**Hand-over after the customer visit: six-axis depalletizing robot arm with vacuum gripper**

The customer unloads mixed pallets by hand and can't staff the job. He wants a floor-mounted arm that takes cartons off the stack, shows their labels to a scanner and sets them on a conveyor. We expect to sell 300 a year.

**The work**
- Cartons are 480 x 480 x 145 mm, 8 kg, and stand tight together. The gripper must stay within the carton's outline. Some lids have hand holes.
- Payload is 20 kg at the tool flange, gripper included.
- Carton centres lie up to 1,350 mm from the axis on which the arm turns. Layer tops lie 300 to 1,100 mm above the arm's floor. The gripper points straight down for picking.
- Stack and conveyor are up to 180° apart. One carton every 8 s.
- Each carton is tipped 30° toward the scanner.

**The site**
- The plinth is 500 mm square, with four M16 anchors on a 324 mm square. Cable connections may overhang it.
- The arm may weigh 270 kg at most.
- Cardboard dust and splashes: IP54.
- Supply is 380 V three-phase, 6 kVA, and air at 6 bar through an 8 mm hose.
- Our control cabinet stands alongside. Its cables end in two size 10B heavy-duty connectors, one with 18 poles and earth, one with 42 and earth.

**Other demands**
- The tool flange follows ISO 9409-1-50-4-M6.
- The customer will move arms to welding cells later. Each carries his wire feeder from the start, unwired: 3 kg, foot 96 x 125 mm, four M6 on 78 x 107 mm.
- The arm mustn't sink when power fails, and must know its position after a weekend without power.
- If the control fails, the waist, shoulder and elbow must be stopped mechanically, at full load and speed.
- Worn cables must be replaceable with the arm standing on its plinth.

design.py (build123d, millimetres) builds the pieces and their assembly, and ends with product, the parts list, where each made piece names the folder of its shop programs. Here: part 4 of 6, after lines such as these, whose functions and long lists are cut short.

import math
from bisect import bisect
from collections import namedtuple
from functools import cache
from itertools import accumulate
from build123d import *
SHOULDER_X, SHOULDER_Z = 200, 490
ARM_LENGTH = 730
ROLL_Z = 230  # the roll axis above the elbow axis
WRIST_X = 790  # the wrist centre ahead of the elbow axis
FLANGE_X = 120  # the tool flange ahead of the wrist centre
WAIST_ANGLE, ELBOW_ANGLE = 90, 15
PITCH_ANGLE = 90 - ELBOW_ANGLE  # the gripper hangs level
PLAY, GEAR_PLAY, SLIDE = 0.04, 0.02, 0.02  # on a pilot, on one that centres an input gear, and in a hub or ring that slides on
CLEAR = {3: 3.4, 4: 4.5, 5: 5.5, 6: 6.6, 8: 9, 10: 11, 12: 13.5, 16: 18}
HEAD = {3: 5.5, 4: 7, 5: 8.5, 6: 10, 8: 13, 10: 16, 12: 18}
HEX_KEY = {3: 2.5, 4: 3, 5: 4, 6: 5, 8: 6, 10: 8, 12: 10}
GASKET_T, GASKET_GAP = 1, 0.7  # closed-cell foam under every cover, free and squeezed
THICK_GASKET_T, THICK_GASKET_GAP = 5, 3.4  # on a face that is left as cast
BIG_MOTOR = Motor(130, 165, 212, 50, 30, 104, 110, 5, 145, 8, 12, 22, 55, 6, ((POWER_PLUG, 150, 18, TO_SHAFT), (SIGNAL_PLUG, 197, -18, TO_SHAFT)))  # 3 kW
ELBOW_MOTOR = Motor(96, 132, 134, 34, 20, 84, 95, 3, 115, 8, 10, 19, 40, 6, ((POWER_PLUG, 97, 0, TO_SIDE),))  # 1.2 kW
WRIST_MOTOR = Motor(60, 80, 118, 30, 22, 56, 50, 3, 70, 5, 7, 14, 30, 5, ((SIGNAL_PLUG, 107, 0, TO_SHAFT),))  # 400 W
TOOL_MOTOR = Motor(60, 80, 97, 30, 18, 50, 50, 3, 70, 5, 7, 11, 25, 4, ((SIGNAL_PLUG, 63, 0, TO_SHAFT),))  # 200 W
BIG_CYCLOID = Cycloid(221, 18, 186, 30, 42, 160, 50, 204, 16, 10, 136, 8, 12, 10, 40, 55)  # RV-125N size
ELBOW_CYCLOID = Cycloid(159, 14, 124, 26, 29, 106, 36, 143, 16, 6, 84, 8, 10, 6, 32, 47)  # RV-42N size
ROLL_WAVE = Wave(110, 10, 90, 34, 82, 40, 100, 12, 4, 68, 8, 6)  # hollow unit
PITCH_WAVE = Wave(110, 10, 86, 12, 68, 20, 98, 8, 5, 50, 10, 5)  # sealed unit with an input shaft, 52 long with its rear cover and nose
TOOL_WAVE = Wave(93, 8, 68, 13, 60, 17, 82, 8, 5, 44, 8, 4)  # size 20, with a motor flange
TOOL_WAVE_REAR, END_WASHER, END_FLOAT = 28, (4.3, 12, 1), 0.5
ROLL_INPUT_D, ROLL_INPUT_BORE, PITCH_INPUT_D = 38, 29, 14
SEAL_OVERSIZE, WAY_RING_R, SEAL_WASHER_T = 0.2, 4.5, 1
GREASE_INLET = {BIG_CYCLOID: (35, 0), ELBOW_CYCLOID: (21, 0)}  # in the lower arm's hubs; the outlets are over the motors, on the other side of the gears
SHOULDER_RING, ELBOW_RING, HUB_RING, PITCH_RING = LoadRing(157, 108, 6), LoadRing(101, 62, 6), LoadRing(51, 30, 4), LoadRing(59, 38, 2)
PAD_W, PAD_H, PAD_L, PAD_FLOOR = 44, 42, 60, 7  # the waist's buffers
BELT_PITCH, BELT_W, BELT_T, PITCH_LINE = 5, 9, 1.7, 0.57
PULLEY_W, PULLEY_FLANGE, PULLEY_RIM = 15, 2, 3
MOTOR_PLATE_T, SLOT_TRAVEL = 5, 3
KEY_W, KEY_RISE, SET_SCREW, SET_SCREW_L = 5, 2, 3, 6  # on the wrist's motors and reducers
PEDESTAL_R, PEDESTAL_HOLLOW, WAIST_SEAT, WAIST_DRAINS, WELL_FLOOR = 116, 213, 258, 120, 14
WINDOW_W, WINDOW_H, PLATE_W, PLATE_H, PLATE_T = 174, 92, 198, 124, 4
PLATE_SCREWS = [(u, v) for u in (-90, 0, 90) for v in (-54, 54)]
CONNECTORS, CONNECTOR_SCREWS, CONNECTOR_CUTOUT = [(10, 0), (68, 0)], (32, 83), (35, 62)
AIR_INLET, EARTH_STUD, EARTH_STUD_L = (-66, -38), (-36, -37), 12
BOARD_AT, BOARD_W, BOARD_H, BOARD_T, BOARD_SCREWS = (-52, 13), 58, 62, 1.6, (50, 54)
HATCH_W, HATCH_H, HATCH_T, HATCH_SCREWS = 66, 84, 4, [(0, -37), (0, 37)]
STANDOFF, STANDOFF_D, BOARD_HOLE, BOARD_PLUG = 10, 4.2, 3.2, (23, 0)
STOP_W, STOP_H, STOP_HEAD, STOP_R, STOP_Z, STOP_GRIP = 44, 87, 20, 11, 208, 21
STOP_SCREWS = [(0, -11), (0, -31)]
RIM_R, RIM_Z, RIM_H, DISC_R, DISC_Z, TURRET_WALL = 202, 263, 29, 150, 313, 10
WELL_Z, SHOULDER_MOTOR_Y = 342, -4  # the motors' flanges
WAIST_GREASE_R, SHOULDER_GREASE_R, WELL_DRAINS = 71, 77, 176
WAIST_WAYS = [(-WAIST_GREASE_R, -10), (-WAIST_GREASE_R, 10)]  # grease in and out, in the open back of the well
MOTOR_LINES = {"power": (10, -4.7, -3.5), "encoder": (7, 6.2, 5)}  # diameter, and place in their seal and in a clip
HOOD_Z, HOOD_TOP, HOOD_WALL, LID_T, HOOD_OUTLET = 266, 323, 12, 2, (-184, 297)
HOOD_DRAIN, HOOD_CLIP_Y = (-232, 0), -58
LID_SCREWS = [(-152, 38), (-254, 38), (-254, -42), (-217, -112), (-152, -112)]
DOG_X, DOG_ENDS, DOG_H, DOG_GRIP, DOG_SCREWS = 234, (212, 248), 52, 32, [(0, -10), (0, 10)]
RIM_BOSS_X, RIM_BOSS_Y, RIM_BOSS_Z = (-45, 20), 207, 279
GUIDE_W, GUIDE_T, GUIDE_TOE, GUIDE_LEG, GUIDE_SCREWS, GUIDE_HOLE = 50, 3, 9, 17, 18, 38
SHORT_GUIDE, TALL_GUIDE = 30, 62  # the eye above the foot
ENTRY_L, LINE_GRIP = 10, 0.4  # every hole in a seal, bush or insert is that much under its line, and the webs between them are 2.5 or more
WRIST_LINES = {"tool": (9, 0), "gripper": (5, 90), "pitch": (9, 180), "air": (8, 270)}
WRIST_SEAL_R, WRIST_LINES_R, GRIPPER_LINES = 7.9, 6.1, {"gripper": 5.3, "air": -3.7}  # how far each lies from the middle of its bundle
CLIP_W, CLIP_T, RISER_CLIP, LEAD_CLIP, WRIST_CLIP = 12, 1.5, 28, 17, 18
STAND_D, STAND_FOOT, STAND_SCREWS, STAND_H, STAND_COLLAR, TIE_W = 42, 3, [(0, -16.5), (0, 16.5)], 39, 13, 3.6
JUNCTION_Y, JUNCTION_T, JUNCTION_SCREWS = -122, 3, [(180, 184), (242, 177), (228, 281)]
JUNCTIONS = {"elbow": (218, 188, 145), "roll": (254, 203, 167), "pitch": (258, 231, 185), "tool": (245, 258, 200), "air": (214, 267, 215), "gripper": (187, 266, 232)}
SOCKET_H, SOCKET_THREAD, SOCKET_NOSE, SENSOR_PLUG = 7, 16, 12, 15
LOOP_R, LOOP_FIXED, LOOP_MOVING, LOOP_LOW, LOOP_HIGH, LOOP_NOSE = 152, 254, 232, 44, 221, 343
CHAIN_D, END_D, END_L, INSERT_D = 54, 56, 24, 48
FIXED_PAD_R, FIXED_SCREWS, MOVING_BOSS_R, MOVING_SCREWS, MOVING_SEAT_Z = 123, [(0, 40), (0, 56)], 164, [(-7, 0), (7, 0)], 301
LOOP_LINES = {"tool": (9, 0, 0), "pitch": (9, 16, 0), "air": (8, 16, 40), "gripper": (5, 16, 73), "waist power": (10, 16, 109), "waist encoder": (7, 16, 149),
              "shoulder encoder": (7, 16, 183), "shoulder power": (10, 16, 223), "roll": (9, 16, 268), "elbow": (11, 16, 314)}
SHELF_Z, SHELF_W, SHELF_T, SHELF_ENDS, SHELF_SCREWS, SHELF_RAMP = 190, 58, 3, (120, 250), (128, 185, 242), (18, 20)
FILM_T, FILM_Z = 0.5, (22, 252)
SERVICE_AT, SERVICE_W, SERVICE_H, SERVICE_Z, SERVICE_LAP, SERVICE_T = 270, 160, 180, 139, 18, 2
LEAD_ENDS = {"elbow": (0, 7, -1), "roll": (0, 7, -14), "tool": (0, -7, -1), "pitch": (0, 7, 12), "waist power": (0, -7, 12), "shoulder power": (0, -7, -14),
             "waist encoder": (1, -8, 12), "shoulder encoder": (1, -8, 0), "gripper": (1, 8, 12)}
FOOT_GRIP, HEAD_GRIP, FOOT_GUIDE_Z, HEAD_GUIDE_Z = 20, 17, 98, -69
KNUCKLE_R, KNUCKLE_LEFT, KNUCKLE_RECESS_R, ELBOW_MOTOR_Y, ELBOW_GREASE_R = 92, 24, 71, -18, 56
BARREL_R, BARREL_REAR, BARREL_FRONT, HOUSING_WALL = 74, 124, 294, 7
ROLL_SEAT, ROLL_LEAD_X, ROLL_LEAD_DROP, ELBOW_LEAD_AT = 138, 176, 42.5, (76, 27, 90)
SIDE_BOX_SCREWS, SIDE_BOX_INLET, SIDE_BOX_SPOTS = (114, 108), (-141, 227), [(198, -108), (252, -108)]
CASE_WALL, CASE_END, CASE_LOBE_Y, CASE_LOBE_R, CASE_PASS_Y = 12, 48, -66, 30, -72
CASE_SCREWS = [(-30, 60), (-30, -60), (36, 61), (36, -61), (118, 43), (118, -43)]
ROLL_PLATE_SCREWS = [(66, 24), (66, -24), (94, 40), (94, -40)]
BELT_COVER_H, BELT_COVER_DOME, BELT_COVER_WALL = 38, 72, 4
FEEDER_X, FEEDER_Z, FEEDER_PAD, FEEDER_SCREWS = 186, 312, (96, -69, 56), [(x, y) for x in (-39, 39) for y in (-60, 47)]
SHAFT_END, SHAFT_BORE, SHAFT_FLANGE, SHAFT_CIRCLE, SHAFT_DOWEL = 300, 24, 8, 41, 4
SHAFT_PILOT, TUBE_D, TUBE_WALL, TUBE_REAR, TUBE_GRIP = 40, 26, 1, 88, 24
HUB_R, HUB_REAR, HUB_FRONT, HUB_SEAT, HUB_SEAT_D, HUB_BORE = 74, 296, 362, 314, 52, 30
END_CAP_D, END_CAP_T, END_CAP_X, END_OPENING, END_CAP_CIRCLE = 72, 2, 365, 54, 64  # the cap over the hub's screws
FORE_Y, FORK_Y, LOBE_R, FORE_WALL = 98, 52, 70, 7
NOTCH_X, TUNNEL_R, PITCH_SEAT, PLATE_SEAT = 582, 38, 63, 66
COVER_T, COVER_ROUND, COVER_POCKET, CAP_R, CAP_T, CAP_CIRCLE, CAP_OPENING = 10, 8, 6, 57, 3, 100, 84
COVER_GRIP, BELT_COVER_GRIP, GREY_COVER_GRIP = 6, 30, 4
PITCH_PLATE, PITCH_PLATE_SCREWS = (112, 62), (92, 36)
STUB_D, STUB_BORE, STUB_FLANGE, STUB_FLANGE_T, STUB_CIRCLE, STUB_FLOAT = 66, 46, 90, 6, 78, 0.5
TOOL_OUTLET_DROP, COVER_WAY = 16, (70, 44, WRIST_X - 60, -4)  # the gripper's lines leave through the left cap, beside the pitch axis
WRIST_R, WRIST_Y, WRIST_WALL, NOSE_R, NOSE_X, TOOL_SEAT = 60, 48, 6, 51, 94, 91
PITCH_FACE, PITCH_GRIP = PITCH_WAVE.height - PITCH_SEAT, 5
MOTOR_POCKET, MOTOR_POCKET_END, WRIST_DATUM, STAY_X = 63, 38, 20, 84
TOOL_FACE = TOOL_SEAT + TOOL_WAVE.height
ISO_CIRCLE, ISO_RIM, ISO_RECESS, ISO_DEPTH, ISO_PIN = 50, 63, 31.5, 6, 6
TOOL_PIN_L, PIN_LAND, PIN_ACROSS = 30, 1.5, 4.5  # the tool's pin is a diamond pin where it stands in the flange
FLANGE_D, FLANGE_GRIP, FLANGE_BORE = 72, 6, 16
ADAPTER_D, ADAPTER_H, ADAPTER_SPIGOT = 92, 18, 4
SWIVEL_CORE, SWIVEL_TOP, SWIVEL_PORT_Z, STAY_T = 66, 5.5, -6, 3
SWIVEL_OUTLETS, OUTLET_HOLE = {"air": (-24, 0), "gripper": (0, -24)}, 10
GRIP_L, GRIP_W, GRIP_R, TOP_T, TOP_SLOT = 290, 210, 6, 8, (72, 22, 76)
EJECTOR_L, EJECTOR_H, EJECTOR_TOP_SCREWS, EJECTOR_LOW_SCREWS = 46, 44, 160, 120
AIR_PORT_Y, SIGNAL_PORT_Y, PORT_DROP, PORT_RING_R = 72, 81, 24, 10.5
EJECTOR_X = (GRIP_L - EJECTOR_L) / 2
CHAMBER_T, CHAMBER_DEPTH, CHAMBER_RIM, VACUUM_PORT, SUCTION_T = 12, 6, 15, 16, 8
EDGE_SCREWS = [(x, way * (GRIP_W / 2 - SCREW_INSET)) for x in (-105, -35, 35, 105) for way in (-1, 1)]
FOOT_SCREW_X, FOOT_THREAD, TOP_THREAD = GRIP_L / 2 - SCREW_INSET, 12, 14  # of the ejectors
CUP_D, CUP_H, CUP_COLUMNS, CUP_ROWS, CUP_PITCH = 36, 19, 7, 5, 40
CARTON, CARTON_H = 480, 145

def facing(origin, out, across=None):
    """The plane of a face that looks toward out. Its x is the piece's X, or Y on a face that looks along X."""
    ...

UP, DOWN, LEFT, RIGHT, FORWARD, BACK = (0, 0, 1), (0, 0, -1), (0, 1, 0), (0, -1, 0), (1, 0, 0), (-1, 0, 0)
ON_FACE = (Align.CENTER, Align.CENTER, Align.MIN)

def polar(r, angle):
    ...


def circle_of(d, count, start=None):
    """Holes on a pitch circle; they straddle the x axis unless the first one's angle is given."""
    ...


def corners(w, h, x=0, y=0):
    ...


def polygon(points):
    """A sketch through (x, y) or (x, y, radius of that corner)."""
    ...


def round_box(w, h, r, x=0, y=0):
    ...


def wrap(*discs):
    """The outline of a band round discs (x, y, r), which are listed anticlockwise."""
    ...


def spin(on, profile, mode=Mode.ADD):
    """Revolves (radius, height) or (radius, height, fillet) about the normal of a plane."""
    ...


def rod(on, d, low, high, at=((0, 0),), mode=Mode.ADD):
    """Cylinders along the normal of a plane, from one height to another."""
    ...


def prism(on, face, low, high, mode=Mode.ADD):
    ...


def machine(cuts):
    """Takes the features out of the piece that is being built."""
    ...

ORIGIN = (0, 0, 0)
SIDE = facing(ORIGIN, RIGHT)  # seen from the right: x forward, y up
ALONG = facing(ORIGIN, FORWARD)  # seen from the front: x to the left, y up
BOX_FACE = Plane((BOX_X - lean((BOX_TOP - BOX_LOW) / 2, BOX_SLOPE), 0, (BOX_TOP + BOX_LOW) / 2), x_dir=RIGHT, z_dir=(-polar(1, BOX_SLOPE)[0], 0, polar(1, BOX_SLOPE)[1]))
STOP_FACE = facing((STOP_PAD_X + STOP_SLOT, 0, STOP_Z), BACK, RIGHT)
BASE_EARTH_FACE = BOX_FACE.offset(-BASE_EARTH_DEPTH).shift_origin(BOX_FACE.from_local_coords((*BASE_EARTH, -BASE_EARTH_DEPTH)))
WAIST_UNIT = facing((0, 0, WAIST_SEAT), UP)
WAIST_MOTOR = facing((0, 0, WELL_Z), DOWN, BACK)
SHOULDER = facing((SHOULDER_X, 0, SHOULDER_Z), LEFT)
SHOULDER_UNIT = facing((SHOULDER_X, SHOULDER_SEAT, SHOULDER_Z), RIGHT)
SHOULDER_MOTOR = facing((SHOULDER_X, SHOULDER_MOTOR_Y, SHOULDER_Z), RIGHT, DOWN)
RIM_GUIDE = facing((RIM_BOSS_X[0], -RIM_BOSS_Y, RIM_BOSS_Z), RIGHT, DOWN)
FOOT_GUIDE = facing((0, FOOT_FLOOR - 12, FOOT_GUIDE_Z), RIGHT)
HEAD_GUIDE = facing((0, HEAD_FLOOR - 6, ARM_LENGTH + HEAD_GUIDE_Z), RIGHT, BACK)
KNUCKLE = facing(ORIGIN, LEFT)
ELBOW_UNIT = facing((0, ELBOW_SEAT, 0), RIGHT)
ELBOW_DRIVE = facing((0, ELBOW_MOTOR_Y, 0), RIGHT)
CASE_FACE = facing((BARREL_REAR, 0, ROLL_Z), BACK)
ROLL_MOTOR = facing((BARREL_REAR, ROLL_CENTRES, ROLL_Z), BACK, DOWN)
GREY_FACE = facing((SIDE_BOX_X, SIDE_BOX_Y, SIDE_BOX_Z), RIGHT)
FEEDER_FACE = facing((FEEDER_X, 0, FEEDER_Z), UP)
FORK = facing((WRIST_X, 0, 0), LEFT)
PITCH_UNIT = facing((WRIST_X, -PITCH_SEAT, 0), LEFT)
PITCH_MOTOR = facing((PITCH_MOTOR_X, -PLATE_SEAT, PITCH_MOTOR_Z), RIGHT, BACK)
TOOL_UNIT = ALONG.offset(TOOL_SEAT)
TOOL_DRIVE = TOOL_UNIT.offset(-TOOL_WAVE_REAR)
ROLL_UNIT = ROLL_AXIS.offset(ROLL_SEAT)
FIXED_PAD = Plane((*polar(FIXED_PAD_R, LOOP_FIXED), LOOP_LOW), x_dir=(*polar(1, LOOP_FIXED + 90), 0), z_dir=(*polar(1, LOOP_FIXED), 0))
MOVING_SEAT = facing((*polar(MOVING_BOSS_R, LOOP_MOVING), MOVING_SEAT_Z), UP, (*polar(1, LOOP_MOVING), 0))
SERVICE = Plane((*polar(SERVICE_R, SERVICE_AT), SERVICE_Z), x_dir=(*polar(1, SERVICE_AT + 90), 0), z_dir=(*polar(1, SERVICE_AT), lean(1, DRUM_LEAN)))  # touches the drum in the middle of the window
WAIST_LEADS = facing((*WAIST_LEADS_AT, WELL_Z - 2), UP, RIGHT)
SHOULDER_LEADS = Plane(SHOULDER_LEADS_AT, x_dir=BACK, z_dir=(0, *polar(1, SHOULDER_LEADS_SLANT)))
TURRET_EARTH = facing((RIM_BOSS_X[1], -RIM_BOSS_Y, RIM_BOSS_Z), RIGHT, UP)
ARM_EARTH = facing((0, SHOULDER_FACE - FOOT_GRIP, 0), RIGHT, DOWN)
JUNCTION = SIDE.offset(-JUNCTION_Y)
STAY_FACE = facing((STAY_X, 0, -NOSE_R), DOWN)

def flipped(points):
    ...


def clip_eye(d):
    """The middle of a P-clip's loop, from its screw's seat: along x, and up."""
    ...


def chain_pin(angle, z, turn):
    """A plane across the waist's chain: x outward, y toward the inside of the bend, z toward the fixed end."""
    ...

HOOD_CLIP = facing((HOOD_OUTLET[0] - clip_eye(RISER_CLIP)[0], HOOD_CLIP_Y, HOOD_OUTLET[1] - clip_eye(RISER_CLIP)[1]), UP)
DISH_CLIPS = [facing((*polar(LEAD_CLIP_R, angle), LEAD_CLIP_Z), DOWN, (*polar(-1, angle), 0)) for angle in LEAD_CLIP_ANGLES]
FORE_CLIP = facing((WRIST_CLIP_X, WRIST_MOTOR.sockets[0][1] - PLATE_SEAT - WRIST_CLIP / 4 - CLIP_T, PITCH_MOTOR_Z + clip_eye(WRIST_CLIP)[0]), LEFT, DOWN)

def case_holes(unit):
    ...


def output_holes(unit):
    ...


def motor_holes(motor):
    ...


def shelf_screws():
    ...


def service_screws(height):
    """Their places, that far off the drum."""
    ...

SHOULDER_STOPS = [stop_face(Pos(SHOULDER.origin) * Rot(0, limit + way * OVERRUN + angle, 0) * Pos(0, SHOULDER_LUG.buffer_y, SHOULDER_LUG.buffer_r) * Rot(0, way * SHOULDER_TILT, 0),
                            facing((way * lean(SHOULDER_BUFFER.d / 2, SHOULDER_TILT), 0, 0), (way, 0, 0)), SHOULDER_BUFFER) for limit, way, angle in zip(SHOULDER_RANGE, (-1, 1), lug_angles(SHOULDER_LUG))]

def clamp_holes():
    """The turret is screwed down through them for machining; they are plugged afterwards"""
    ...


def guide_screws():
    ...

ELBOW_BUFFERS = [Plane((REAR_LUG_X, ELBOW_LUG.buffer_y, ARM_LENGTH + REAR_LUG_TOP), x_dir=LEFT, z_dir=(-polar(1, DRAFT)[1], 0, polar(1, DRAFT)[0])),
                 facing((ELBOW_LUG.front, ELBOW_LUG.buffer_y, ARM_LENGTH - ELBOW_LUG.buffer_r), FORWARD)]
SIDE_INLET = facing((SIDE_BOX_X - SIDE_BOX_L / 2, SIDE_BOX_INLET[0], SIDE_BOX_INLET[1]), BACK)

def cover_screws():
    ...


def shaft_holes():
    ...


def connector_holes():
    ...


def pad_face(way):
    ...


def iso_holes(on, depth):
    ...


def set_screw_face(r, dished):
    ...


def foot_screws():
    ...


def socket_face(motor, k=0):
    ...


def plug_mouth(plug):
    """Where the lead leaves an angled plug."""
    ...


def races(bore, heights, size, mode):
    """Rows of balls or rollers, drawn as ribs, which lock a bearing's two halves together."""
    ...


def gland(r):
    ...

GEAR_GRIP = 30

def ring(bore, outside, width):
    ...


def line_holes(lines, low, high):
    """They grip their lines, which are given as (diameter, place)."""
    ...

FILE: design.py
def make_clip(d):
    """A rubber-lined P-clip; its lines run along Y."""
    with BuildPart() as part:
        x, z = clip_eye(d)
        prism(SIDE, polygon([(-6, 0), (x, 0), (x, CLIP_T), (-6, CLIP_T)]), -CLIP_W / 2, CLIP_W / 2)
        rod(SIDE, 2 * z, -CLIP_W / 2, CLIP_W / 2, [(x, z)])
        rod(SIDE, d - LINE_GRIP, -CLIP_W / 2, CLIP_W / 2, [(x, z)], Mode.SUBTRACT)
        rod(Plane.XY, CLEAR[5], 0, CLIP_T, mode=Mode.SUBTRACT)
    return part.part


def make_entry_seal(d, lines):
    """Slit to each of its holes; the hole that it is pressed into shuts it round its lines"""
    with BuildPart() as part:
        r = d / 2 + 0.9  # a tenth of its wall and more
        spin(Plane.XY, [(0, -ENTRY_L), (d / 2 - 0.5, -ENTRY_L), (r, 2 - ENTRY_L), (r, -2), (d / 2 - 0.5, 0), (0, 0)])
        line_holes(lines, -ENTRY_L, 0)
    return part.part


def make_tube_bush():
    """Gives the cable tube's rear end, at z = 0, a round and slippery mouth"""
    with BuildPart() as part:
        r, bore = TUBE_D / 2 - 0.05, TUBE_D / 2 - TUBE_WALL - 0.2
        spin(Plane.XY, [(bore, 0), (r, 0), (r, 5), (r + 2.5, 5), (r + 2.5, -3, 0.8), (bore, -3, 2.5)])
    return part.part


def make_hub_liner():
    """Keeps the twisting lines off the edge of the hub's steel ring; z = 0 is that ring's seat"""
    with BuildPart() as part:
        r, low, high = HUB_BORE / 2 + SEAL_OVERSIZE, SHAFT_END - HUB_SEAT + 1, HUB_RING.t + 1
        spin(Plane.XY, [(r - 1.7, low), (r, low), (r, high), (r - 1.7, high, 1)])
    return part.part


def chain_ring(way):
    """The ring of a chain end. Its insert goes in from that side, against a shoulder that takes the chain's pull."""
    rod(Plane.XY, END_D, -END_L / 2, END_L / 2)
    rod(Plane.XY, INSERT_D - 4, -END_L / 2, END_L / 2, mode=Mode.SUBTRACT)
    rod(Plane.XY, INSERT_D, *sorted((way * (END_L / 2 - ENTRY_L), way * END_L / 2)), mode=Mode.SUBTRACT)


FIXED_FOOT, MOVING_THREAD = 8, 13


def make_fixed_chain_end():
    with BuildPart() as part:
        seat, top = FIXED_PAD_R - LOOP_R, FIXED_SCREWS[1][1] + 8
        prism(ALONG, round_box(top, END_L, 3, top / 2), seat, seat + FIXED_FOOT)
        chain_ring(1)
        rod(ALONG, CLEAR[5], seat, seat + FIXED_FOOT, [(y, x) for x, y in FIXED_SCREWS], Mode.SUBTRACT)
    return part.part


def moving_threads():
    """The mouths of the moving end's two brass inserts."""
    return [(MOVING_BOSS_R - LOOP_R + x, LOOP_HIGH - RIM_Z, 0) for x, _ in MOVING_SCREWS]


def make_moving_chain_end():
    with BuildPart() as part:
        top = RIM_Z - LOOP_HIGH
        prism(SIDE, round_box(28, END_L, 3, MOVING_BOSS_R - LOOP_R), 0, top)
        chain_ring(-1)
        rod(SIDE, 6, top - MOVING_THREAD, top, [(x, 0) for x, _, _ in moving_threads()], Mode.SUBTRACT)
    return part.part


def chain_links():
    """The joints of the waist's chain, in the base's frame."""
    nose, moving, bend = LOOP_NOSE + WAIST_ANGLE / 2, LOOP_MOVING + WAIST_ANGLE, (LOOP_HIGH - LOOP_LOW) / 2
    run = lambda start, count: [start + (nose - start) * k / count for k in range(1, count)]
    turns = [chain_pin(nose + math.degrees(polar(bend, turn)[1] / LOOP_R), LOOP_LOW + bend - polar(bend, turn)[0], turn) for turn in (22.5 * k for k in range(9))]
    return [*[chain_pin(angle, LOOP_LOW, 0) for angle in run(LOOP_FIXED, 8)], *turns, *[chain_pin(angle, LOOP_HIGH, 180) for angle in reversed(run(moving, 4))]]


def make_glide_film(wall, way, start, end):
    """Lines a wall of the well from that angle round to the shelf, and over the shelf to the other"""
    with BuildPart() as part:
        (r0, z0), (r1, z1) = wall
        shelf = SHELF_ENDS[0] - 10
        for low, first, last in ((FILM_Z[0], start, shelf + 360), (SHELF_Z + 4, shelf, end)):
            edge = [(r0 + (r1 - r0) * (z - z0) / (z1 - z0) + way * t, z) for z, t in ((low, 0), (low, FILM_T), (FILM_Z[1], FILM_T), (FILM_Z[1], 0))]
            revolve(Rot(0, 0, first) * (SIDE * polygon(edge)), Axis.Z, last - first)
    return part.part


def make_swivel_rotor():
    """ISO 9409-1-50-4-M6 at both ends; z = 0 lies on the tool flange. Its air channel and slip rings aren't drawn"""
    with BuildPart() as part:
        r, spigot, low, top = SWIVEL_CORE / 2, (ISO_RECESS - PLAY) / 2, -ADAPTER_H, ADAPTER_SPIGOT
        spin(Plane.XY, [(0, top), (spigot - 0.5, top), (spigot, top - 0.5), (spigot, 0), (r, 0), (r, low), (spigot, low), (spigot, low - top + 0.5), (spigot - 0.5, low - top), (0, low - top)])
        races(SWIVEL_CORE, [low + 4], 1.5, Mode.ADD)
        machine(iso_holes(Plane.XY, ADAPTER_H))
        for name, place in SWIVEL_OUTLETS.items():
            rod(Plane.XY, WRIST_LINES[name][0] + 0.2, low, low + 6, [place], Mode.SUBTRACT)
    return part.part


def make_swivel_stator():
    """The ring that takes the lines in; its stay is screwed to the wrist's nose"""
    with BuildPart() as part:
        r, bore, low, screw = ADAPTER_D / 2, SWIVEL_CORE / 2 + 0.05, 0.5 - ADAPTER_H, FLANGE_X - STAY_X
        spin(Plane.XY, [(bore, low), (r, low, 2), (r, SWIVEL_TOP, 3), (bore, SWIVEL_TOP)])
        races(SWIVEL_CORE, [4 - ADAPTER_H], 1.55, Mode.SUBTRACT)
        prism(SIDE, polygon([(4 - r, -4), (-NOSE_R - STAY_T, -4), (-NOSE_R - STAY_T, screw + 6), (2 - NOSE_R, screw + 6), (2 - NOSE_R, 2), (4 - r, 2)]), -7, 7)
        rod(Plane.XY, 2 * NOSE_R, SWIVEL_TOP, screw + 6, mode=Mode.SUBTRACT)
        rod(ALONG, CLEAR[4], -NOSE_R - STAY_T, -r, [(0, screw)], Mode.SUBTRACT)
        prism(SIDE, round_box(24, 14, 3, 0, SWIVEL_PORT_Z), -r - 4, 4 - r)
        for name, x in GRIPPER_LINES.items():
            rod(SIDE, WRIST_LINES[name][0] + 0.2, -r - 4, 2 - r, [(x, SWIVEL_PORT_Z)], Mode.SUBTRACT)
    return part.part


def make_blanking_plug(line):
    with BuildPart() as part:
        r = line / 2 + 0.1
        spin(Plane.XY, [(0, -6), (r, -6), (r, 0), (r + 0.5, 0), (r + 0.5, 5, 1), (0, 5)])
    return part.part


LOCK_WASHER_T, LUG_T, LUG_BARREL = 0.6, 0.8, (17, 0, 2.6)


def make_earth_lug():
    with BuildPart() as part:
        end, _, r = LUG_BARREL
        extrude(wrap((0, 0, 5), (end - 7, 0, 2)), LUG_T, dir=UP)
        rod(ALONG, 2 * r, end - 9, end, [(0, r)])
        rod(ALONG, 4.2, end - 6, end, [(0, r)], Mode.SUBTRACT)
        rod(Plane.XY, 5.3, 0, LUG_T, mode=Mode.SUBTRACT)
    return part.part


CONNECTOR_FLANGE, CONNECTOR_INSIDE = 4, 18


def make_connector(columns, rows):
    """Heavy-duty connector, size 10B: bulkhead housing, insert and two levers."""
    with BuildPart() as part:
        extrude(round_box(43, 93, 4), CONNECTOR_FLANGE)
        extrude(round_box(40, 72, 5), 26)
        extrude(round_box(CONNECTOR_CUTOUT[0] - 1, CONNECTOR_CUTOUT[1] - 1, 3), -CONNECTOR_INSIDE)
        prism(Plane.XY, round_box(32, 63, 3), 12, 26, Mode.SUBTRACT)
        with Locations((0, 0, 12)), GridLocations(27 / columns, 54 / rows, columns, rows):
            Cylinder(1.25 if columns < 4 else 0.8, 11, align=ON_FACE)
        for way in (1, -1):
            prism(Plane.XY, round_box(22, 7, 2, 0, way * 38), 14, 30)
            for side in (1, -1):
                prism(Plane.XY, round_box(9, 22, 2, side * 23.5, way * 22), 12, 24)
        rod(Plane.XY, CLEAR[4], 0, CONNECTOR_FLANGE, corners(*CONNECTOR_SCREWS), Mode.SUBTRACT)
    return part.part


def make_air_fitting():
    with BuildPart() as part:
        with BuildSketch():
            RegularPolygon(8.5, 6, major_radius=False)
        extrude(amount=6)
        rod(Plane.XY, 12, -CONNECTOR_INSIDE, 0)
        rod(Plane.XY, 14, 6, 18)
        rod(Plane.XY, 6, -CONNECTOR_INSIDE, 18, mode=Mode.SUBTRACT)
    return part.part


def make_buffer(buffer):
    with BuildPart() as part:
        stud, end = buffer.stud / 2, 3 - buffer.thread
        spin(Plane.XY, [(0, end), (stud, end), (stud, 0), (buffer.d / 2, 0), (buffer.d / 2 - 1, buffer.h, buffer.d / 8), (0, buffer.h)])
    return part.part


def make_waist_buffer():
    """Its screw bears on the steel plate that it is bonded to."""
    with BuildPart() as part:
        extrude(round_box(PAD_H, PAD_W, 3), PAD_L)
        rod(Plane.XY, CLEAR[8], 0, PAD_FLOOR, mode=Mode.SUBTRACT)
        rod(Plane.XY, HEAD[8] + 1, PAD_FLOOR, PAD_L, mode=Mode.SUBTRACT)
    return part.part


def make_grease_nipple():
    with BuildPart() as part:
        with BuildSketch():
            RegularPolygon(3.5, 6, major_radius=False)
        extrude(amount=4)
        spin(Plane.XY, [(0, -6), (3, -6), (3, 4), (2.2, 5), (2.2, 7), (3.2, 9), (2, 11.5), (0, 11.5)])
    return part.part


def make_angled_nipple():
    """Its head looks to -x."""
    with BuildPart() as part:
        extrude(round_box(9, 9, 1.5), 16)
        rod(Plane.XY, 6, -6, 0)
        spin(facing((0, 0, 12), BACK), [(0, 0), (3, 0), (3, 6), (2.2, 7), (2.2, 9), (3.2, 11), (2, 13.5), (0, 13.5)])
    return part.part


def make_grease_plug():
    with BuildPart() as part:
        rod(Plane.XY, 6, -8, 0)
        with BuildSketch():
            RegularPolygon(1.5, 6, major_radius=False)
        extrude(amount=-4, mode=Mode.SUBTRACT)
    return part.part


FEEDER_FOOT, FEEDER_FRONT, FEEDER_ROLLS, FEEDER_KNOBS = 6, 46, [(-35, 48), (30, 48)], [(-74, 25), (34, 0)]
FEEDER_AXLE, FEEDER_PINS = 16, [(-20, 84, 4), (6, 84, 4), (56, 62, 0)]


def knob_face(x, tilt):
    return Plane((x, -30, 100), x_dir=LEFT, z_dir=(polar(1, tilt)[1], 0, polar(1, tilt)[0]))


def make_wire_feeder():
    """Foot, gearbox, motor and drive plate."""
    with BuildPart() as part:
        length, right, left = FEEDER_PAD
        extrude(round_box(length, left - right, 6, 0, (left + right) / 2), FEEDER_FOOT)
        prism(SIDE, polygon([(-52, 5), (40, 5), (50, 30, 8), (50, 92, 10), (-52, 96, 10)]), -34, 16)
        prism(SIDE, polygon([(-56, 5), (42, 5), (64, 34, 10), (64, 86, 10), (44, 101, 6), (-60, 101, 8), (-76, 70, 10), (-74, 30, 10)]), 15, FEEDER_FRONT)
        for x in (-34, 20):  # pressure arms
            prism(SIDE, round_box(42, 22, 8, x, 84), FEEDER_FRONT, FEEDER_FRONT + 4)
        rod(SIDE, FEEDER_AXLE, FEEDER_FRONT, FEEDER_FRONT + 7, FEEDER_ROLLS)
        rod(SIDE, 5, FEEDER_FRONT - 8, FEEDER_FRONT + 4, [pin[:2] for pin in FEEDER_PINS], Mode.SUBTRACT)
        spin(facing((-3, 0, 64), LEFT), [(0, 30), (34, 30), (34, 40), (30, 40), (30, 130, 5), (18, 130), (17, 126), (10, 126), (9, 130), (0, 130)])
        rod(facing((0, -30, 68), FORWARD), 10, -84, 72)  # wire guides
        rod(SIDE, 18, 22, 38, [(FEEDER_KNOBS[0][0] + 1, 92)])  # the rear knob's spindle swings on it
        for x, tilt in FEEDER_KNOBS:
            rod(knob_face(x, tilt), 8, -6, 20)
        rod(Plane.XY, CLEAR[6], 0, FEEDER_FOOT, FEEDER_SCREWS, Mode.SUBTRACT)
    return part.part


def make_feeder_roll():
    with BuildPart() as part:
        spin(Plane.XY, [(FEEDER_AXLE / 2, 0), (19, 0), (19, 8, 1.5), (10, 8), (FEEDER_AXLE / 2, 6)])
    return part.part


def make_feeder_pin():
    with BuildPart() as part:
        spin(Plane.XY, [(0, -8), (2.5, -8), (2.5, 0), (4.5, 0), (4.5, 3, 1.5), (0, 3)])
    return part.part


def make_feeder_knob():
    with BuildPart() as part:
        spin(Plane.XY, [(0, 20), (4, 20), (4, 8), (8, 8), (9, 32, 3), (0, 32)])
    return part.part


def make_ejector():
    """Ejectors, supply and release valves, vacuum switch and silencer; the ports look to -x."""
    with BuildPart() as part:
        extrude(round_box(EJECTOR_L, GRIP_W, GRIP_R), EJECTOR_H)
        rod(Plane.XY, VACUUM_PORT, 0, 20, mode=Mode.SUBTRACT)
        add(gland(PORT_RING_R), mode=Mode.SUBTRACT)
        rod(Plane.XY, 5, 0, FOOT_THREAD, [(FOOT_SCREW_X - EJECTOR_X, way * EJECTOR_LOW_SCREWS / 2) for way in (1, -1)], Mode.SUBTRACT)
        rod(Plane.XY, 5, EJECTOR_H - TOP_THREAD, EJECTOR_H, [(0, way * EJECTOR_TOP_SCREWS / 2) for way in (1, -1)], Mode.SUBTRACT)
        for y, d in ((AIR_PORT_Y, 8.2), (SIGNAL_PORT_Y, 5.2)):
            rod(ALONG, d, -EJECTOR_L / 2, 6 - EJECTOR_L / 2, [(way * y, EJECTOR_H - PORT_DROP) for way in (1, -1)], Mode.SUBTRACT)
        for z in (14, 22, 30):  # silencer slots
            prism(ALONG, round_box(90, 3, 1, 0, z), EJECTOR_L / 2 - 3, EJECTOR_L / 2, Mode.SUBTRACT)
    return part.part


def make_suction_cup():
    """Bellows cup with a check valve in its M8 stem, which seals by its collar."""
    with BuildPart() as part:
        r = CUP_D / 2
        spin(Plane.XY, [(2, SUCTION_T), (4, SUCTION_T), (4, 0), (9, 0), (9, -3), (r - 1, -7), (r - 6, -12), (r, -CUP_H), (r - 2, -CUP_H), (r - 8, -12), (r - 4, -7), (2, -4)])
    return part.part


def make_carton():
    with BuildPart() as part:
        Box(CARTON, CARTON, CARTON_H, align=(Align.CENTER, Align.CENTER, Align.MAX))
    return part.part


# ---------------------------------------------------------------- Bought: standard parts
@cache
def make_screw(d, length, countersunk=False):
    with BuildPart() as part:
        r, head = d / 2, (1.12 * d if countersunk else HEAD[d] / 2)
        top = 0 if countersunk else d
        crown = [(r, r - head), (head, 0)] if countersunk else [(r, 0), (head, 0), (head, 0.9 * d), (head - 0.1 * d, d)]
        spin(Plane.XY, [(0, -length), (r - 0.4, -length), (r, 0.4 - length), *crown, (0, top)])
        with BuildSketch(Plane.XY.offset(top)):
            RegularPolygon((HEX_KEY[d] - (0.5 if countersunk else 0)) / 2, 6, major_radius=False)
        extrude(amount=-0.45 * d, mode=Mode.SUBTRACT)
    return part.part


def make_set_screw():
    with BuildPart() as part:
        spin(Plane.XY, [(0, -SET_SCREW_L), (SET_SCREW / 2 - 0.35, -SET_SCREW_L), (SET_SCREW / 2, 0.4 - SET_SCREW_L), (SET_SCREW / 2, 0), (0, 0)])
        with BuildSketch():
            RegularPolygon(0.75, 6, major_radius=False)
        extrude(amount=-2.3, mode=Mode.SUBTRACT)
    return part.part


def make_dowel(d, length):
    with BuildPart() as part:
        Cylinder(d / 2, length, align=ON_FACE)
        chamfer(part.edges().filter_by(GeomType.CIRCLE), 0.1 * d)
    return part.part


def make_earth_stud():
    """Self-clinching: its head is pressed flush into the plate and isn't drawn"""
    with BuildPart() as part:
        spin(Plane.XY, [(0, 0), (2.5, 0), (2.5, EARTH_STUD_L - 0.6), (1.9, EARTH_STUD_L), (0, EARTH_STUD_L)])
    return part.part


def make_earth_nut():
    with BuildPart() as part:
        with BuildSketch():
            RegularPolygon(4, 6, major_radius=False)
            Circle(2.5, mode=Mode.SUBTRACT)
        extrude(amount=4.7)
        spin(Plane.XY, [(0, 0), (4, 0), (4.9, 0.5), (4.9, 4.2), (4, 4.7), (0, 4.7)], Mode.INTERSECT)
    return part.part


def make_diamond_pin():
    """Its two lands lie along x, across the line to the flange's axis, so it sets only the tool's angle."""
    with BuildPart() as part:
        add(make_dowel(ISO_PIN, TOOL_PIN_L))
        r = ISO_PIN / 2
        for way in (1, -1):
            relief = [(-r, PIN_LAND / 2), (0, PIN_ACROSS / 2), (r, PIN_LAND / 2), (r, ISO_PIN), (-r, ISO_PIN)]
            prism(Plane.XY, polygon([(x, way * y) for x, y in relief]), TOOL_PIN_L - ISO_DEPTH, TOOL_PIN_L, Mode.SUBTRACT)
    return part.part


def make_standoff():
    return ring(3, STANDOFF_D, STANDOFF)


# ---------------------------------------------------------------- Where each link stands
BASE = Rot(0, 0, 180 - WAIST_ANGLE)
TURRET = BASE * Rot(0, 0, WAIST_ANGLE)
ARM = TURRET * Pos(SHOULDER_X, 0, SHOULDER_Z)
ELBOW = ARM * Pos(0, 0, ARM_LENGTH) * Rot(0, ELBOW_ANGLE, 0)
FOREARM = ELBOW * Pos(0, 0, ROLL_Z)
WRIST = FOREARM * Pos(WRIST_X, 0, 0) * Rot(0, PITCH_ANGLE, 0)
GRIPPER = WRIST * Pos(FLANGE_X, 0, 0) * Rot(0, -90, 0)


def at(link, on, z=0):
    return link * on.location * Pos(0, 0, z)


def behind(place, z=0):
    """Looks the other way, z behind a place."""
    return place * Pos(0, 0, -z) * Rot(180, 0, 0)


def over(place, points):
    return [place * Pos(x, y) for x, y in points]


def toward(place, way=UP):
    """A direction of a place, in the room."""
    return [round(v, 6) for v in (place * Pos(*way)).position - place.position]


def spot(place, *point):
    return [round(v, 3) for v in (place * Pos(*point or ORIGIN)).position]


DRIVE_1, DRIVE_2, DRIVE_3 = at(TURRET, WAIST_MOTOR), at(TURRET, SHOULDER_MOTOR), at(ELBOW, ELBOW_DRIVE)
DRIVE_4, DRIVE_5, DRIVE_6 = at(ELBOW, ROLL_MOTOR), at(FOREARM, PITCH_MOTOR), at(WRIST, TOOL_DRIVE)
CASE_1, CASE_2, CASE_3 = at(BASE, WAIST_UNIT), at(TURRET, SHOULDER_UNIT), at(ELBOW, ELBOW_UNIT)
CASE_4, CASE_5, CASE_6 = at(ELBOW, ROLL_UNIT), at(FOREARM, PITCH_UNIT), at(WRIST, TOOL_UNIT)
OUTPUT_1, OUTPUT_2, OUTPUT_3 = at(TURRET, WAIST_UNIT), CASE_2, at(ARM * Pos(0, 0, ARM_LENGTH), ELBOW_UNIT)
OUTPUT_5 = at(WRIST * Pos(-WRIST_X, 0, 0), PITCH_UNIT)
PANEL, STOP, DOG = at(BASE, BOX_FACE, GASKET_GAP + PLATE_T), at(BASE, STOP_FACE), behind(TURRET * Pos(DOG_X, 0, RIM_Z))
HATCH = PANEL * Pos(*BOARD_AT, GASKET_GAP + HATCH_T)
BOARD = behind(HATCH, STANDOFF)
EARTH = behind(PANEL * Pos(*EARTH_STUD))
EARTH_POINTS = [EARTH * Pos(0, 0, PLATE_T), at(BASE, BASE_EARTH_FACE) * Rot(0, 0, 180), at(TURRET, TURRET_EARTH), at(ARM, ARM_EARTH)]
EARTH_SEATS = [place * Pos(0, 0, LOCK_WASHER_T + LUG_T) for place in EARTH_POINTS]
GUIDES = [at(TURRET, RIM_GUIDE), at(ARM, HEAD_GUIDE), at(ARM, FOOT_GUIDE)]
EYES = [guide * Pos(0, GUIDE_LEG + GUIDE_T / 2, eye) * Rot(0, 0, turn) * Rot(-90, 0, 0) * Pos(0, 0, GUIDE_T / 2) for guide, eye, turn in zip(GUIDES, (SHORT_GUIDE, SHORT_GUIDE, TALL_GUIDE), (0, 180, 0))]
CHAIN_ENDS = [at(BASE, chain_pin(LOOP_FIXED, LOOP_LOW, 0)), at(TURRET, chain_pin(LOOP_MOVING, LOOP_HIGH, 180))]
MOVING_BOLTS, WINDOW = over(at(TURRET, MOVING_SEAT), MOVING_SCREWS), at(BASE, SERVICE)
MOTOR_SEALS, LEAD_CLIPS = [at(TURRET, WAIST_LEADS), at(TURRET, SHOULDER_LEADS, -1)], [at(TURRET, on) for on in DISH_CLIPS]
SOCKETS = {name: at(ELBOW, JUNCTION) * Pos(x, z) * Rot(0, 0, turn) for name, (x, z, turn) in JUNCTIONS.items()}
MOTOR_SOCKETS = [SOCKETS[name] for name in ("elbow", "roll", "pitch", "tool")]
PADS = [at(STOP, pad_face(way)) for way in (1, -1)]
BUFFERS = [*[at(TURRET, face) for face in SHOULDER_STOPS], *[at(ARM, face) for face in ELBOW_BUFFERS]]
RIGHT_COVER, LEFT_COVER = at(FOREARM, SIDE, FORE_Y + GASKET_GAP), at(FOREARM, KNUCKLE, FORE_Y + GASKET_GAP)
CAPS = [cover * Pos(WRIST_X, 0, COVER_T + GASKET_GAP) for cover in (RIGHT_COVER, LEFT_COVER)]
CAP_SEAL = CAPS[1] * Pos(0, TOOL_OUTLET_DROP, (CAP_T + ENTRY_L) / 2)
FEEDER, CASE, GREY = at(ELBOW, FEEDER_FACE), at(ELBOW, CASE_FACE), at(ELBOW, GREY_FACE, GASKET_GAP)
LID, BELT_COVER = at(TURRET, Plane.XY, HOOD_TOP + GASKET_GAP), CASE * Pos(0, 0, GASKET_GAP)
FLANGE, END_CAP = at(WRIST, ALONG, TOOL_FACE), at(FOREARM, ALONG, END_CAP_X + THICK_GASKET_GAP)
TOP = GRIPPER * Pos(0, 0, -ADAPTER_H)
CHAMBER = TOP * Pos(0, 0, -TOP_T - EJECTOR_H)
SUCTION = CHAMBER * Pos(0, 0, -CHAMBER_T)
SOLE = SUCTION * Pos(0, 0, -SUCTION_T)
EJECTORS = [CHAMBER * Rot(0, 0, turn) * Pos(EJECTOR_X, 0, 0) for turn in (0, 180)]
PULLEY_Z = WRIST_MOTOR.shaft_l - PULLEY_W
BELT_Z = PULLEY_Z + (PULLEY_W - BELT_W) / 2
ROLL_INPUT_L, PITCH_INPUT_L = ROLL_SEAT - BARREL_REAR + WRIST_MOTOR.shaft_l, PLATE_SEAT - PITCH_SEAT + WRIST_MOTOR.shaft_l
GREASE_OUTLETS = [at(TURRET, SHOULDER, SHOULDER_MOTOR_Y) * Pos(0, -SHOULDER_GREASE_R), at(ELBOW, KNUCKLE, ELBOW_MOTOR_Y) * Pos(0, -ELBOW_GREASE_R)]
WAIST_PORTS = [TURRET * Pos(x, y, WELL_Z - 3) for x, y in WAIST_WAYS]
GREASE = [output * Pos(*GREASE_INLET[unit], unit.height + grip) for output, unit, grip in ((OUTPUT_2, BIG_CYCLOID, FOOT_GRIP), (OUTPUT_3, ELBOW_CYCLOID, HEAD_GRIP))]
DRAINS = [*over(behind(BASE * Pos(0, 0, PEDESTAL_HOLLOW)), circle_of(WAIST_DRAINS, 4)), *GREASE_OUTLETS, WAIST_PORTS[1],
          *[place for on, points, _ in clamp_holes() for place in over(at(TURRET, on), points)]]
PULLEYS = [(DRIVE_4 * Pos(0, 0, PULLEY_Z), WRIST_MOTOR.shaft), (DRIVE_5 * Pos(0, 0, PULLEY_Z), WRIST_MOTOR.shaft), (CASE_4 * Pos(0, 0, -ROLL_INPUT_L), ROLL_INPUT_D), (CASE_5 * Pos(0, 0, -PITCH_INPUT_L), PITCH_INPUT_D)]
SET_SCREWS = [at(place, set_screw_face(shaft / 2 + KEY_RISE + SET_SCREW_L, dished)) for (place, shaft), dished in zip(PULLEYS, (False, False, False, True))]
GEAR_ENDS = [drive * Pos(0, 0, motor.shaft_l + GEAR_GRIP) for drive, motor in ((DRIVE_1, BIG_MOTOR), (DRIVE_2, BIG_MOTOR), (DRIVE_3, ELBOW_MOTOR))]
TOOL_SHAFT_END = DRIVE_6 * Pos(0, 0, TOOL_MOTOR.shaft_l + END_FLOAT)
SPARE_PORTS = [at(EJECTORS[0], facing((-EJECTOR_L / 2, -y, EJECTOR_H - PORT_DROP), BACK)) for y in (AIR_PORT_Y, SIGNAL_PORT_Y)]


def under(cover):
    """The place of a cover's gasket, which is drawn free."""
    return cover * Pos(0, 0, -(GASKET_GAP + GASKET_T) / 2)


def socket(drive, motor, k=0):
    return at(drive, socket_face(motor, k))


POWER_PLUGS = [socket(DRIVE_1, BIG_MOTOR), socket(DRIVE_2, BIG_MOTOR), socket(DRIVE_3, ELBOW_MOTOR)]
SIGNAL_PLUGS = [socket(DRIVE_1, BIG_MOTOR, 1), socket(DRIVE_2, BIG_MOTOR, 1), socket(DRIVE_4, WRIST_MOTOR), *[place * Pos(0, 0, SOCKET_H) for place in MOTOR_SOCKETS]]
STATOR_5 = DRIVE_5 * Rot(0, 0, 180)  # its socket looks forward, to the loop of its lead
TOOL_PLUG, PITCH_PLUG = socket(DRIVE_6, TOOL_MOTOR), socket(STATOR_5, WRIST_MOTOR)
DOWELS = [output * Pos(unit.out_circle / 2, 0, unit.height - unit.dowel) for output, unit in ((OUTPUT_1, BIG_CYCLOID), (OUTPUT_2, BIG_CYCLOID), (OUTPUT_3, ELBOW_CYCLOID))]


def motor_screws(drive, motor):
    return over(behind(drive, motor.flange), motor_holes(motor))


def output_screws(output, unit, grip):
    return over(output * Pos(0, 0, unit.height + grip), output_holes(unit))


# The screws, set by set: body, size, places. Class 12.9; all, and the set screws, go in with medium threadlocker
SCREWS = {
    "waist case": ("base", "M10x35", over(CASE_1 * Pos(0, 0, BIG_CYCLOID.flange), case_holes(BIG_CYCLOID))),
    "stop": ("base", "M10x35", over(STOP * Pos(0, 0, STOP_GRIP), STOP_SCREWS)),
    "pads": ("base", "M8x16", [place * Pos(0, 0, PAD_FLOOR) for place in PADS]),
    "panel": ("base", "M5x12", over(PANEL, PLATE_SCREWS)),
    "base earth": ("base", "M5x10", [EARTH_SEATS[1]]),
    "fixed end": ("base", "M5x16", over(at(BASE, FIXED_PAD, FIXED_FOOT), FIXED_SCREWS)),
    "shelf": ("base", "M4x10 countersunk", over(BASE * Pos(0, 0, SHELF_Z), shelf_screws())),
    "service cover": ("base", "M5x12", [WINDOW * place for place in service_screws(THICK_GASKET_GAP + SERVICE_T)]),

    "connectors": ("base", "M4x8", over(PANEL * Pos(0, 0, CONNECTOR_FLANGE), connector_holes())),
    "hatch": ("base", "M3x8", over(HATCH, HATCH_SCREWS)),
    "board": ("base", "M3x8", over(BOARD * Pos(0, 0, BOARD_T), corners(*BOARD_SCREWS))),
    "waist output": ("turret", "M12x35", output_screws(OUTPUT_1, BIG_CYCLOID, FOOT_GRIP)),
    "waist motor": ("turret", "M8x25", motor_screws(DRIVE_1, BIG_MOTOR)),
    "waist gear": ("waist rotor", "M6x40", [GEAR_ENDS[0] * Pos(0, 0, SEAL_WASHER_T)]),
    "dog": ("turret", "M10x55", over(DOG * Pos(0, 0, DOG_GRIP), DOG_SCREWS)),
    "lid": ("turret", "M4x10", over(LID * Pos(0, 0, LID_T), LID_SCREWS)),
    "riser clip": ("turret", "M5x10", [at(TURRET, HOOD_CLIP, CLIP_T)]),
    "lead clips": ("turret", "M5x10", [place * Pos(0, 0, CLIP_T) for place in LEAD_CLIPS]),
    "turret earth": ("turret", "M5x10", [EARTH_SEATS[2]]),
    "rim guide": ("turret", "M5x10", over(GUIDES[0] * Pos(0, 0, GUIDE_T), guide_screws())),
    "moving end": ("turret", "M6x50", [place * Pos(0, 0, SEAL_WASHER_T) for place in MOVING_BOLTS]),
    "shoulder case": ("turret", "M10x35", over(CASE_2 * Pos(0, 0, BIG_CYCLOID.flange), case_holes(BIG_CYCLOID))),
    "shoulder motor": ("turret", "M8x25", motor_screws(DRIVE_2, BIG_MOTOR)),
    "shoulder gear": ("shoulder rotor", "M6x40", [GEAR_ENDS[1] * Pos(0, 0, SEAL_WASHER_T)]),
    "shoulder output": ("lower arm", "M12x45", output_screws(OUTPUT_2, BIG_CYCLOID, FOOT_GRIP + SHOULDER_RING.t)),  # 8 x 65 kN at r 68 and 0.15: 5300 N m; 127 MPa under the ring
    "elbow output": ("lower arm", "M10x40", output_screws(OUTPUT_3, ELBOW_CYCLOID, HEAD_GRIP + ELBOW_RING.t)),  # 8 x 45 kN at r 42 and 0.15: 2270 N m; 111 MPa
    "arm earth": ("lower arm", "M5x10", [EARTH_SEATS[3]]),
    "arm guides": ("lower arm", "M5x10", [place for guide in GUIDES[1:] for place in over(guide * Pos(0, 0, GUIDE_T), guide_screws())]),
    "elbow case": ("elbow", "M6x25", over(CASE_3 * Pos(0, 0, ELBOW_CYCLOID.flange), case_holes(ELBOW_CYCLOID))),
    "elbow motor": ("elbow", "M8x25", motor_screws(DRIVE_3, ELBOW_MOTOR)),
    "elbow gear": ("elbow rotor", "M6x40", [GEAR_ENDS[2] * Pos(0, 0, SEAL_WASHER_T)]),
    "roll case": ("elbow", "M4x20", over(behind(CASE_4, ROLL_WAVE.flange), case_holes(ROLL_WAVE))),
    "roll motor": ("elbow", "M5x12", motor_screws(DRIVE_4, WRIST_MOTOR)),
    "roll plate": ("elbow", "M5x16", over(CASE * Pos(0, 0, MOTOR_PLATE_T), ROLL_PLATE_SCREWS)),
    "belt cover": ("elbow", "M4x40", over(BELT_COVER * Pos(0, 0, BELT_COVER_GRIP), CASE_SCREWS)),
    "junction plate": ("elbow", "M4x10", over(at(ELBOW, JUNCTION), JUNCTION_SCREWS)),
    "grey cover": ("elbow", "M4x12", over(GREY * Pos(0, 0, GREY_COVER_GRIP), corners(*SIDE_BOX_SCREWS))),
    "feeder": ("elbow", "M6x16", over(FEEDER * Pos(0, 0, FEEDER_FOOT), FEEDER_SCREWS)),
    "roll output": ("forearm", "M6x16", output_screws(CASE_4, ROLL_WAVE, SHAFT_FLANGE)),
    "hub": ("forearm", "M6x30", over(at(FOREARM, ALONG, HUB_SEAT + HUB_RING.t), shaft_holes())),
    "pitch case": ("forearm", "M5x20", over(behind(CASE_5, PITCH_WAVE.flange), case_holes(PITCH_WAVE))),
    "pitch motor": ("forearm", "M5x12", motor_screws(DRIVE_5, WRIST_MOTOR)),
    "pitch plate": ("forearm", "M5x16", over(DRIVE_5 * Pos(0, 0, MOTOR_PLATE_T), corners(*PITCH_PLATE_SCREWS))),
    "stub axle": ("forearm", "M5x16", over(at(FOREARM, FORK, PITCH_SEAT + STUB_FLANGE_T), circle_of(STUB_CIRCLE, 4))),
    "end cap": ("forearm", "M3x12", over(END_CAP * Pos(0, 0, END_CAP_T), circle_of(END_CAP_CIRCLE, 4))),
    "wrist clip": ("forearm", "M5x10", [at(FOREARM, FORE_CLIP, CLIP_T)]),
    "right cover": ("forearm", "M4x16", over(RIGHT_COVER * Pos(0, 0, COVER_GRIP), cover_screws())),
    "left cover": ("forearm", "M4x16", over(LEFT_COVER * Pos(0, 0, COVER_GRIP), flipped(cover_screws()))),
    "right cap": ("forearm", "M3x10 countersunk", over(CAPS[0] * Pos(0, 0, CAP_T), circle_of(CAP_CIRCLE, 4))),
    "left cap": ("forearm", "M3x10 countersunk", over(CAPS[1] * Pos(0, 0, CAP_T), circle_of(CAP_CIRCLE, 4))),
    "pitch output": ("wrist", "M5x16", output_screws(OUTPUT_5, PITCH_WAVE, PITCH_GRIP + PITCH_RING.t)),  # 10 x 8.5 kN at r 25 and 0.15: 319 N m; 95 MPa
    "stay": ("wrist", "M4x10", [at(WRIST, STAY_FACE, STAY_T)]),
    "lead stand": ("wrist", "M3x8", over(TOOL_PLUG * Pos(0, 0, STAND_FOOT - 1), STAND_SCREWS)),
    "tool hub": ("tool rotor", "M4x10", [TOOL_SHAFT_END * Pos(0, 0, END_WASHER[2])]),
    "tool motor": ("wrist", "M5x16", motor_screws(DRIVE_6, TOOL_MOTOR)),
    "tool case": ("wrist", "M5x16", over(CASE_6 * Pos(0, 0, TOOL_WAVE.flange), case_holes(TOOL_WAVE))),
    "flange": ("tool", "M4x12", output_screws(CASE_6, TOOL_WAVE, FLANGE_GRIP)),
    "adapter": ("tool", "M6x35", over(behind(TOP, TOP_T), circle_of(ISO_CIRCLE, 4))),
    "ejector tops": ("tool", "M5x20", over(TOP, corners(2 * EJECTOR_X, EJECTOR_TOP_SCREWS))),
    "ejector feet": ("tool", "M5x30", over(behind(SOLE), foot_screws())),
    "suction plate": ("tool", "M4x14", over(behind(SOLE), EDGE_SCREWS)),
}


def screws(size):
    d, length = map(int, size.split()[0][1:].split("x"))
    return [place * make_screw(d, length, "countersunk" in size) for _, kind, places in SCREWS.values() if kind == size for place in places]


def screw_names(name):
    _, size, places = SCREWS[name]
    before = sum(len(SCREWS[other][2]) for other in list(SCREWS)[:list(SCREWS).index(name)] if SCREWS[other][1] == size)
    return [f"Screw {size}-{before + k + 1}" for k in range(len(places))]


# ---------------------------------------------------------------- The harness
Corner = namedtuple("Corner", "body point radius")
LIGHT_LINE, EARTH_LINE = "#c8ccd0 plastic", "#7fae2a plastic"


def run(body, link, *points, radius=33):
    """Corners of a cable's way on one link."""
    return [Corner(body, Vector(spot(link, *p[:3])), p[3] if len(p) > 3 else radius) for p in points]


def beside(way, offset):
    """The way of one cable of a bundle, that far from its middle: up and to the right where it starts."""
    steps = [(b.point - a.point).normalized() for a, b in zip(way, way[1:])]
    side = Plane(ORIGIN, z_dir=steps[0], x_dir=steps[0].cross(Vector(UP)).cross(steps[0])).from_local_coords((*offset, 0))
    out = [way[0]._replace(point=way[0].point + side)]
    for corner, before, after in zip(way[1:], steps, steps[1:] + steps[-1:]):
        mitre = (before + after).normalized()
        out.append(corner._replace(point=corner.point + side - before * (side.dot(mitre) / before.dot(mitre))))
        side -= mitre * (2 * side.dot(mitre))
    return out


def cable(d, way, finish="black rubber"):
    """Straights and arcs through the corners of a way; one of no radius gets the least, three diameters."""
    steps = [(b.point - a.point).normalized() for a, b in zip(way, way[1:])]
    through = [(way[0].body, way[0].point, steps[0])]
    for corner, before, after in zip(way[1:], steps, steps[1:]):
        reach = (corner.radius or 3 * d) * math.tan(math.radians(before.get_angle(after)) / 2)
        through += [(corner.body, corner.point - before * reach, before), (corner.body, corner.point + after * reach, after)] if reach > 0.5 else [(corner.body, corner.point, after)]
    through.append((way[-1].body, way[-1].point, steps[-1]))
    return {"d": d, "finish": finish, "through": [[body, [round(v, 2) for v in point], [round(v, 4) for v in step]] for body, point, step in through]}


def from_panel(u, v, depth=18):
    return run("base", PANEL * Pos(u, v, -CONNECTOR_INSIDE), ORIGIN, (0, 0, -depth))


def on_insert(k, u, v):
    return CONNECTORS[k][0] + u, CONNECTORS[k][1] + v


def waist_loop(name):
    """From the panel through the chain's fixed end, along the chain, and out of its moving end under the turret."""
    out, up = polar(*LOOP_LINES[name][1:])
    angle, rise = (182, 34) if name == "air" else (204, 56) if LEAD_ENDS[name][0] else (190, 28)
    return [*from_panel(*on_insert(*LEAD_ENDS[name]) if name in LEAD_ENDS else AIR_INLET), *run("base", BASE, (*polar(LOOP_R + 6 + out, angle), LOOP_LOW + rise + up)),
            *run("base", CHAIN_ENDS[0], (out, up, 56)), *along_chain(out, up), *run("turret", CHAIN_ENDS[1], (out, up, -END_L))]


def along_chain(out, up):
    """A way from the chain's fixed to its moving end."""
    ends = [run(body, end, (out, up, way * END_L / 2), (out, up, way * END_L), radius=50) for body, end, way in zip(("base", "turret"), CHAIN_ENDS, (-1, 1))]
    return [*ends[0], *[corner for pin in chain_links() for corner in run("base", at(BASE, pin), (out, up, 0), radius=50)], *reversed(ends[1])]


def chain():
    """It rolls between the well's floor, its lined walls and the shelf. As it bends with its lines, it is drawn like them, by its envelope"""
    return [cable(CHAIN_D, along_chain(0, 0), "#141414 plastic")]


def through_seal(seal, line, before, after):
    return run("turret", seal, (MOTOR_LINES[line][1], 0, -before), (MOTOR_LINES[line][1], 0, after))


def through_clip(body, clip, d, place, before, after):
    """A line that lies at that place in a clip's loop."""
    x, z = (a + b for a, b in zip(clip_eye(d), place))
    return run(body, clip, (x, before, z), (x, after, z))


def into_plug(body, place, plug, lead=34):
    mouth = plug_mouth(plug)
    return run(body, place, (mouth.X + lead, 0, mouth.Z), tuple(mouth))


def riser_way():
    """From the turret's seal back through its clip, and down to the chain."""
    hood_x, hood_z = HOOD_OUTLET
    return run("turret", TURRET, (hood_x, HOOD_CLIP_Y - 14, hood_z), (hood_x, HOOD_CLIP_Y + 12, hood_z), (-172, 12, hood_z), (-152, 12, LOOP_HIGH - 5), (-153, -40, LOOP_HIGH - 2))


def roll_way():
    """From the elbow's side box through the belt case and the roll shaft into the forearm's left side."""
    turn = BARREL_REAR - BELT_COVER_DOME + 14
    return [*run("elbow", ELBOW, (BARREL_REAR + 34, CASE_PASS_Y, ROLL_Z), (BARREL_REAR - 8, CASE_PASS_Y, ROLL_Z), (turn, CASE_PASS_Y + 8, ROLL_Z), (turn, 0, ROLL_Z), radius=0),
            *run("forearm", FOREARM, (HUB_REAR - 40, 0, 0), (HUB_FRONT - 21, 0, 0), (HUB_FRONT - 18, 74, 40), (390, 74, 40), radius=0)]


def trunk_way():
    """From the turret's seal to the elbow's, across the axes of shoulder and elbow, so that its length stays the same."""
    hood_x, hood_z = HOOD_OUTLET
    foot_y, head_y, rim_y = FOOT_GUIDE.origin.Y - TALL_GUIDE, HEAD_GUIDE.origin.Y - SHORT_GUIDE, -RIM_BOSS_Y - SHORT_GUIDE
    return [*run("turret", TURRET, (hood_x, HOOD_CLIP_Y - 42, hood_z), (hood_x, rim_y + 20, hood_z, 60), (-90, rim_y, RIM_BOSS_Z, 60), (70, rim_y, RIM_BOSS_Z, 70), (150, -278, 420, 60)),
            *run("lower arm", ARM, (0, foot_y - 24, 0, 60), (0, foot_y, 64, 60), (0, foot_y, 170, 80), (-10, -204, 400, 200), (0, -184, 540, 100), (0, head_y, 606, 60), (0, head_y, 676), (0, -204, ARM_LENGTH, 40)),
            *run("elbow", ELBOW, (10, -204, 130, 60), (62, *SIDE_BOX_INLET, 50), (SIDE_INLET.origin.X + 22, *SIDE_BOX_INLET, 0))]


def clocked(place, way):
    """Turns a place with the bundle that passes through it."""
    gap = lambda a, b: (a.point - place.position).length + (b.point - place.position).length - (b.point - a.point).length
    k = min(range(len(way) - 1), key=lambda n: gap(way[n], way[n + 1]))
    side = beside(way, (1, 0))[k].point - way[k].point
    return place * Rot(0, 0, math.degrees(math.atan2(side.dot(Vector(toward(place, LEFT))), side.dot(Vector(toward(place, FORWARD))))))
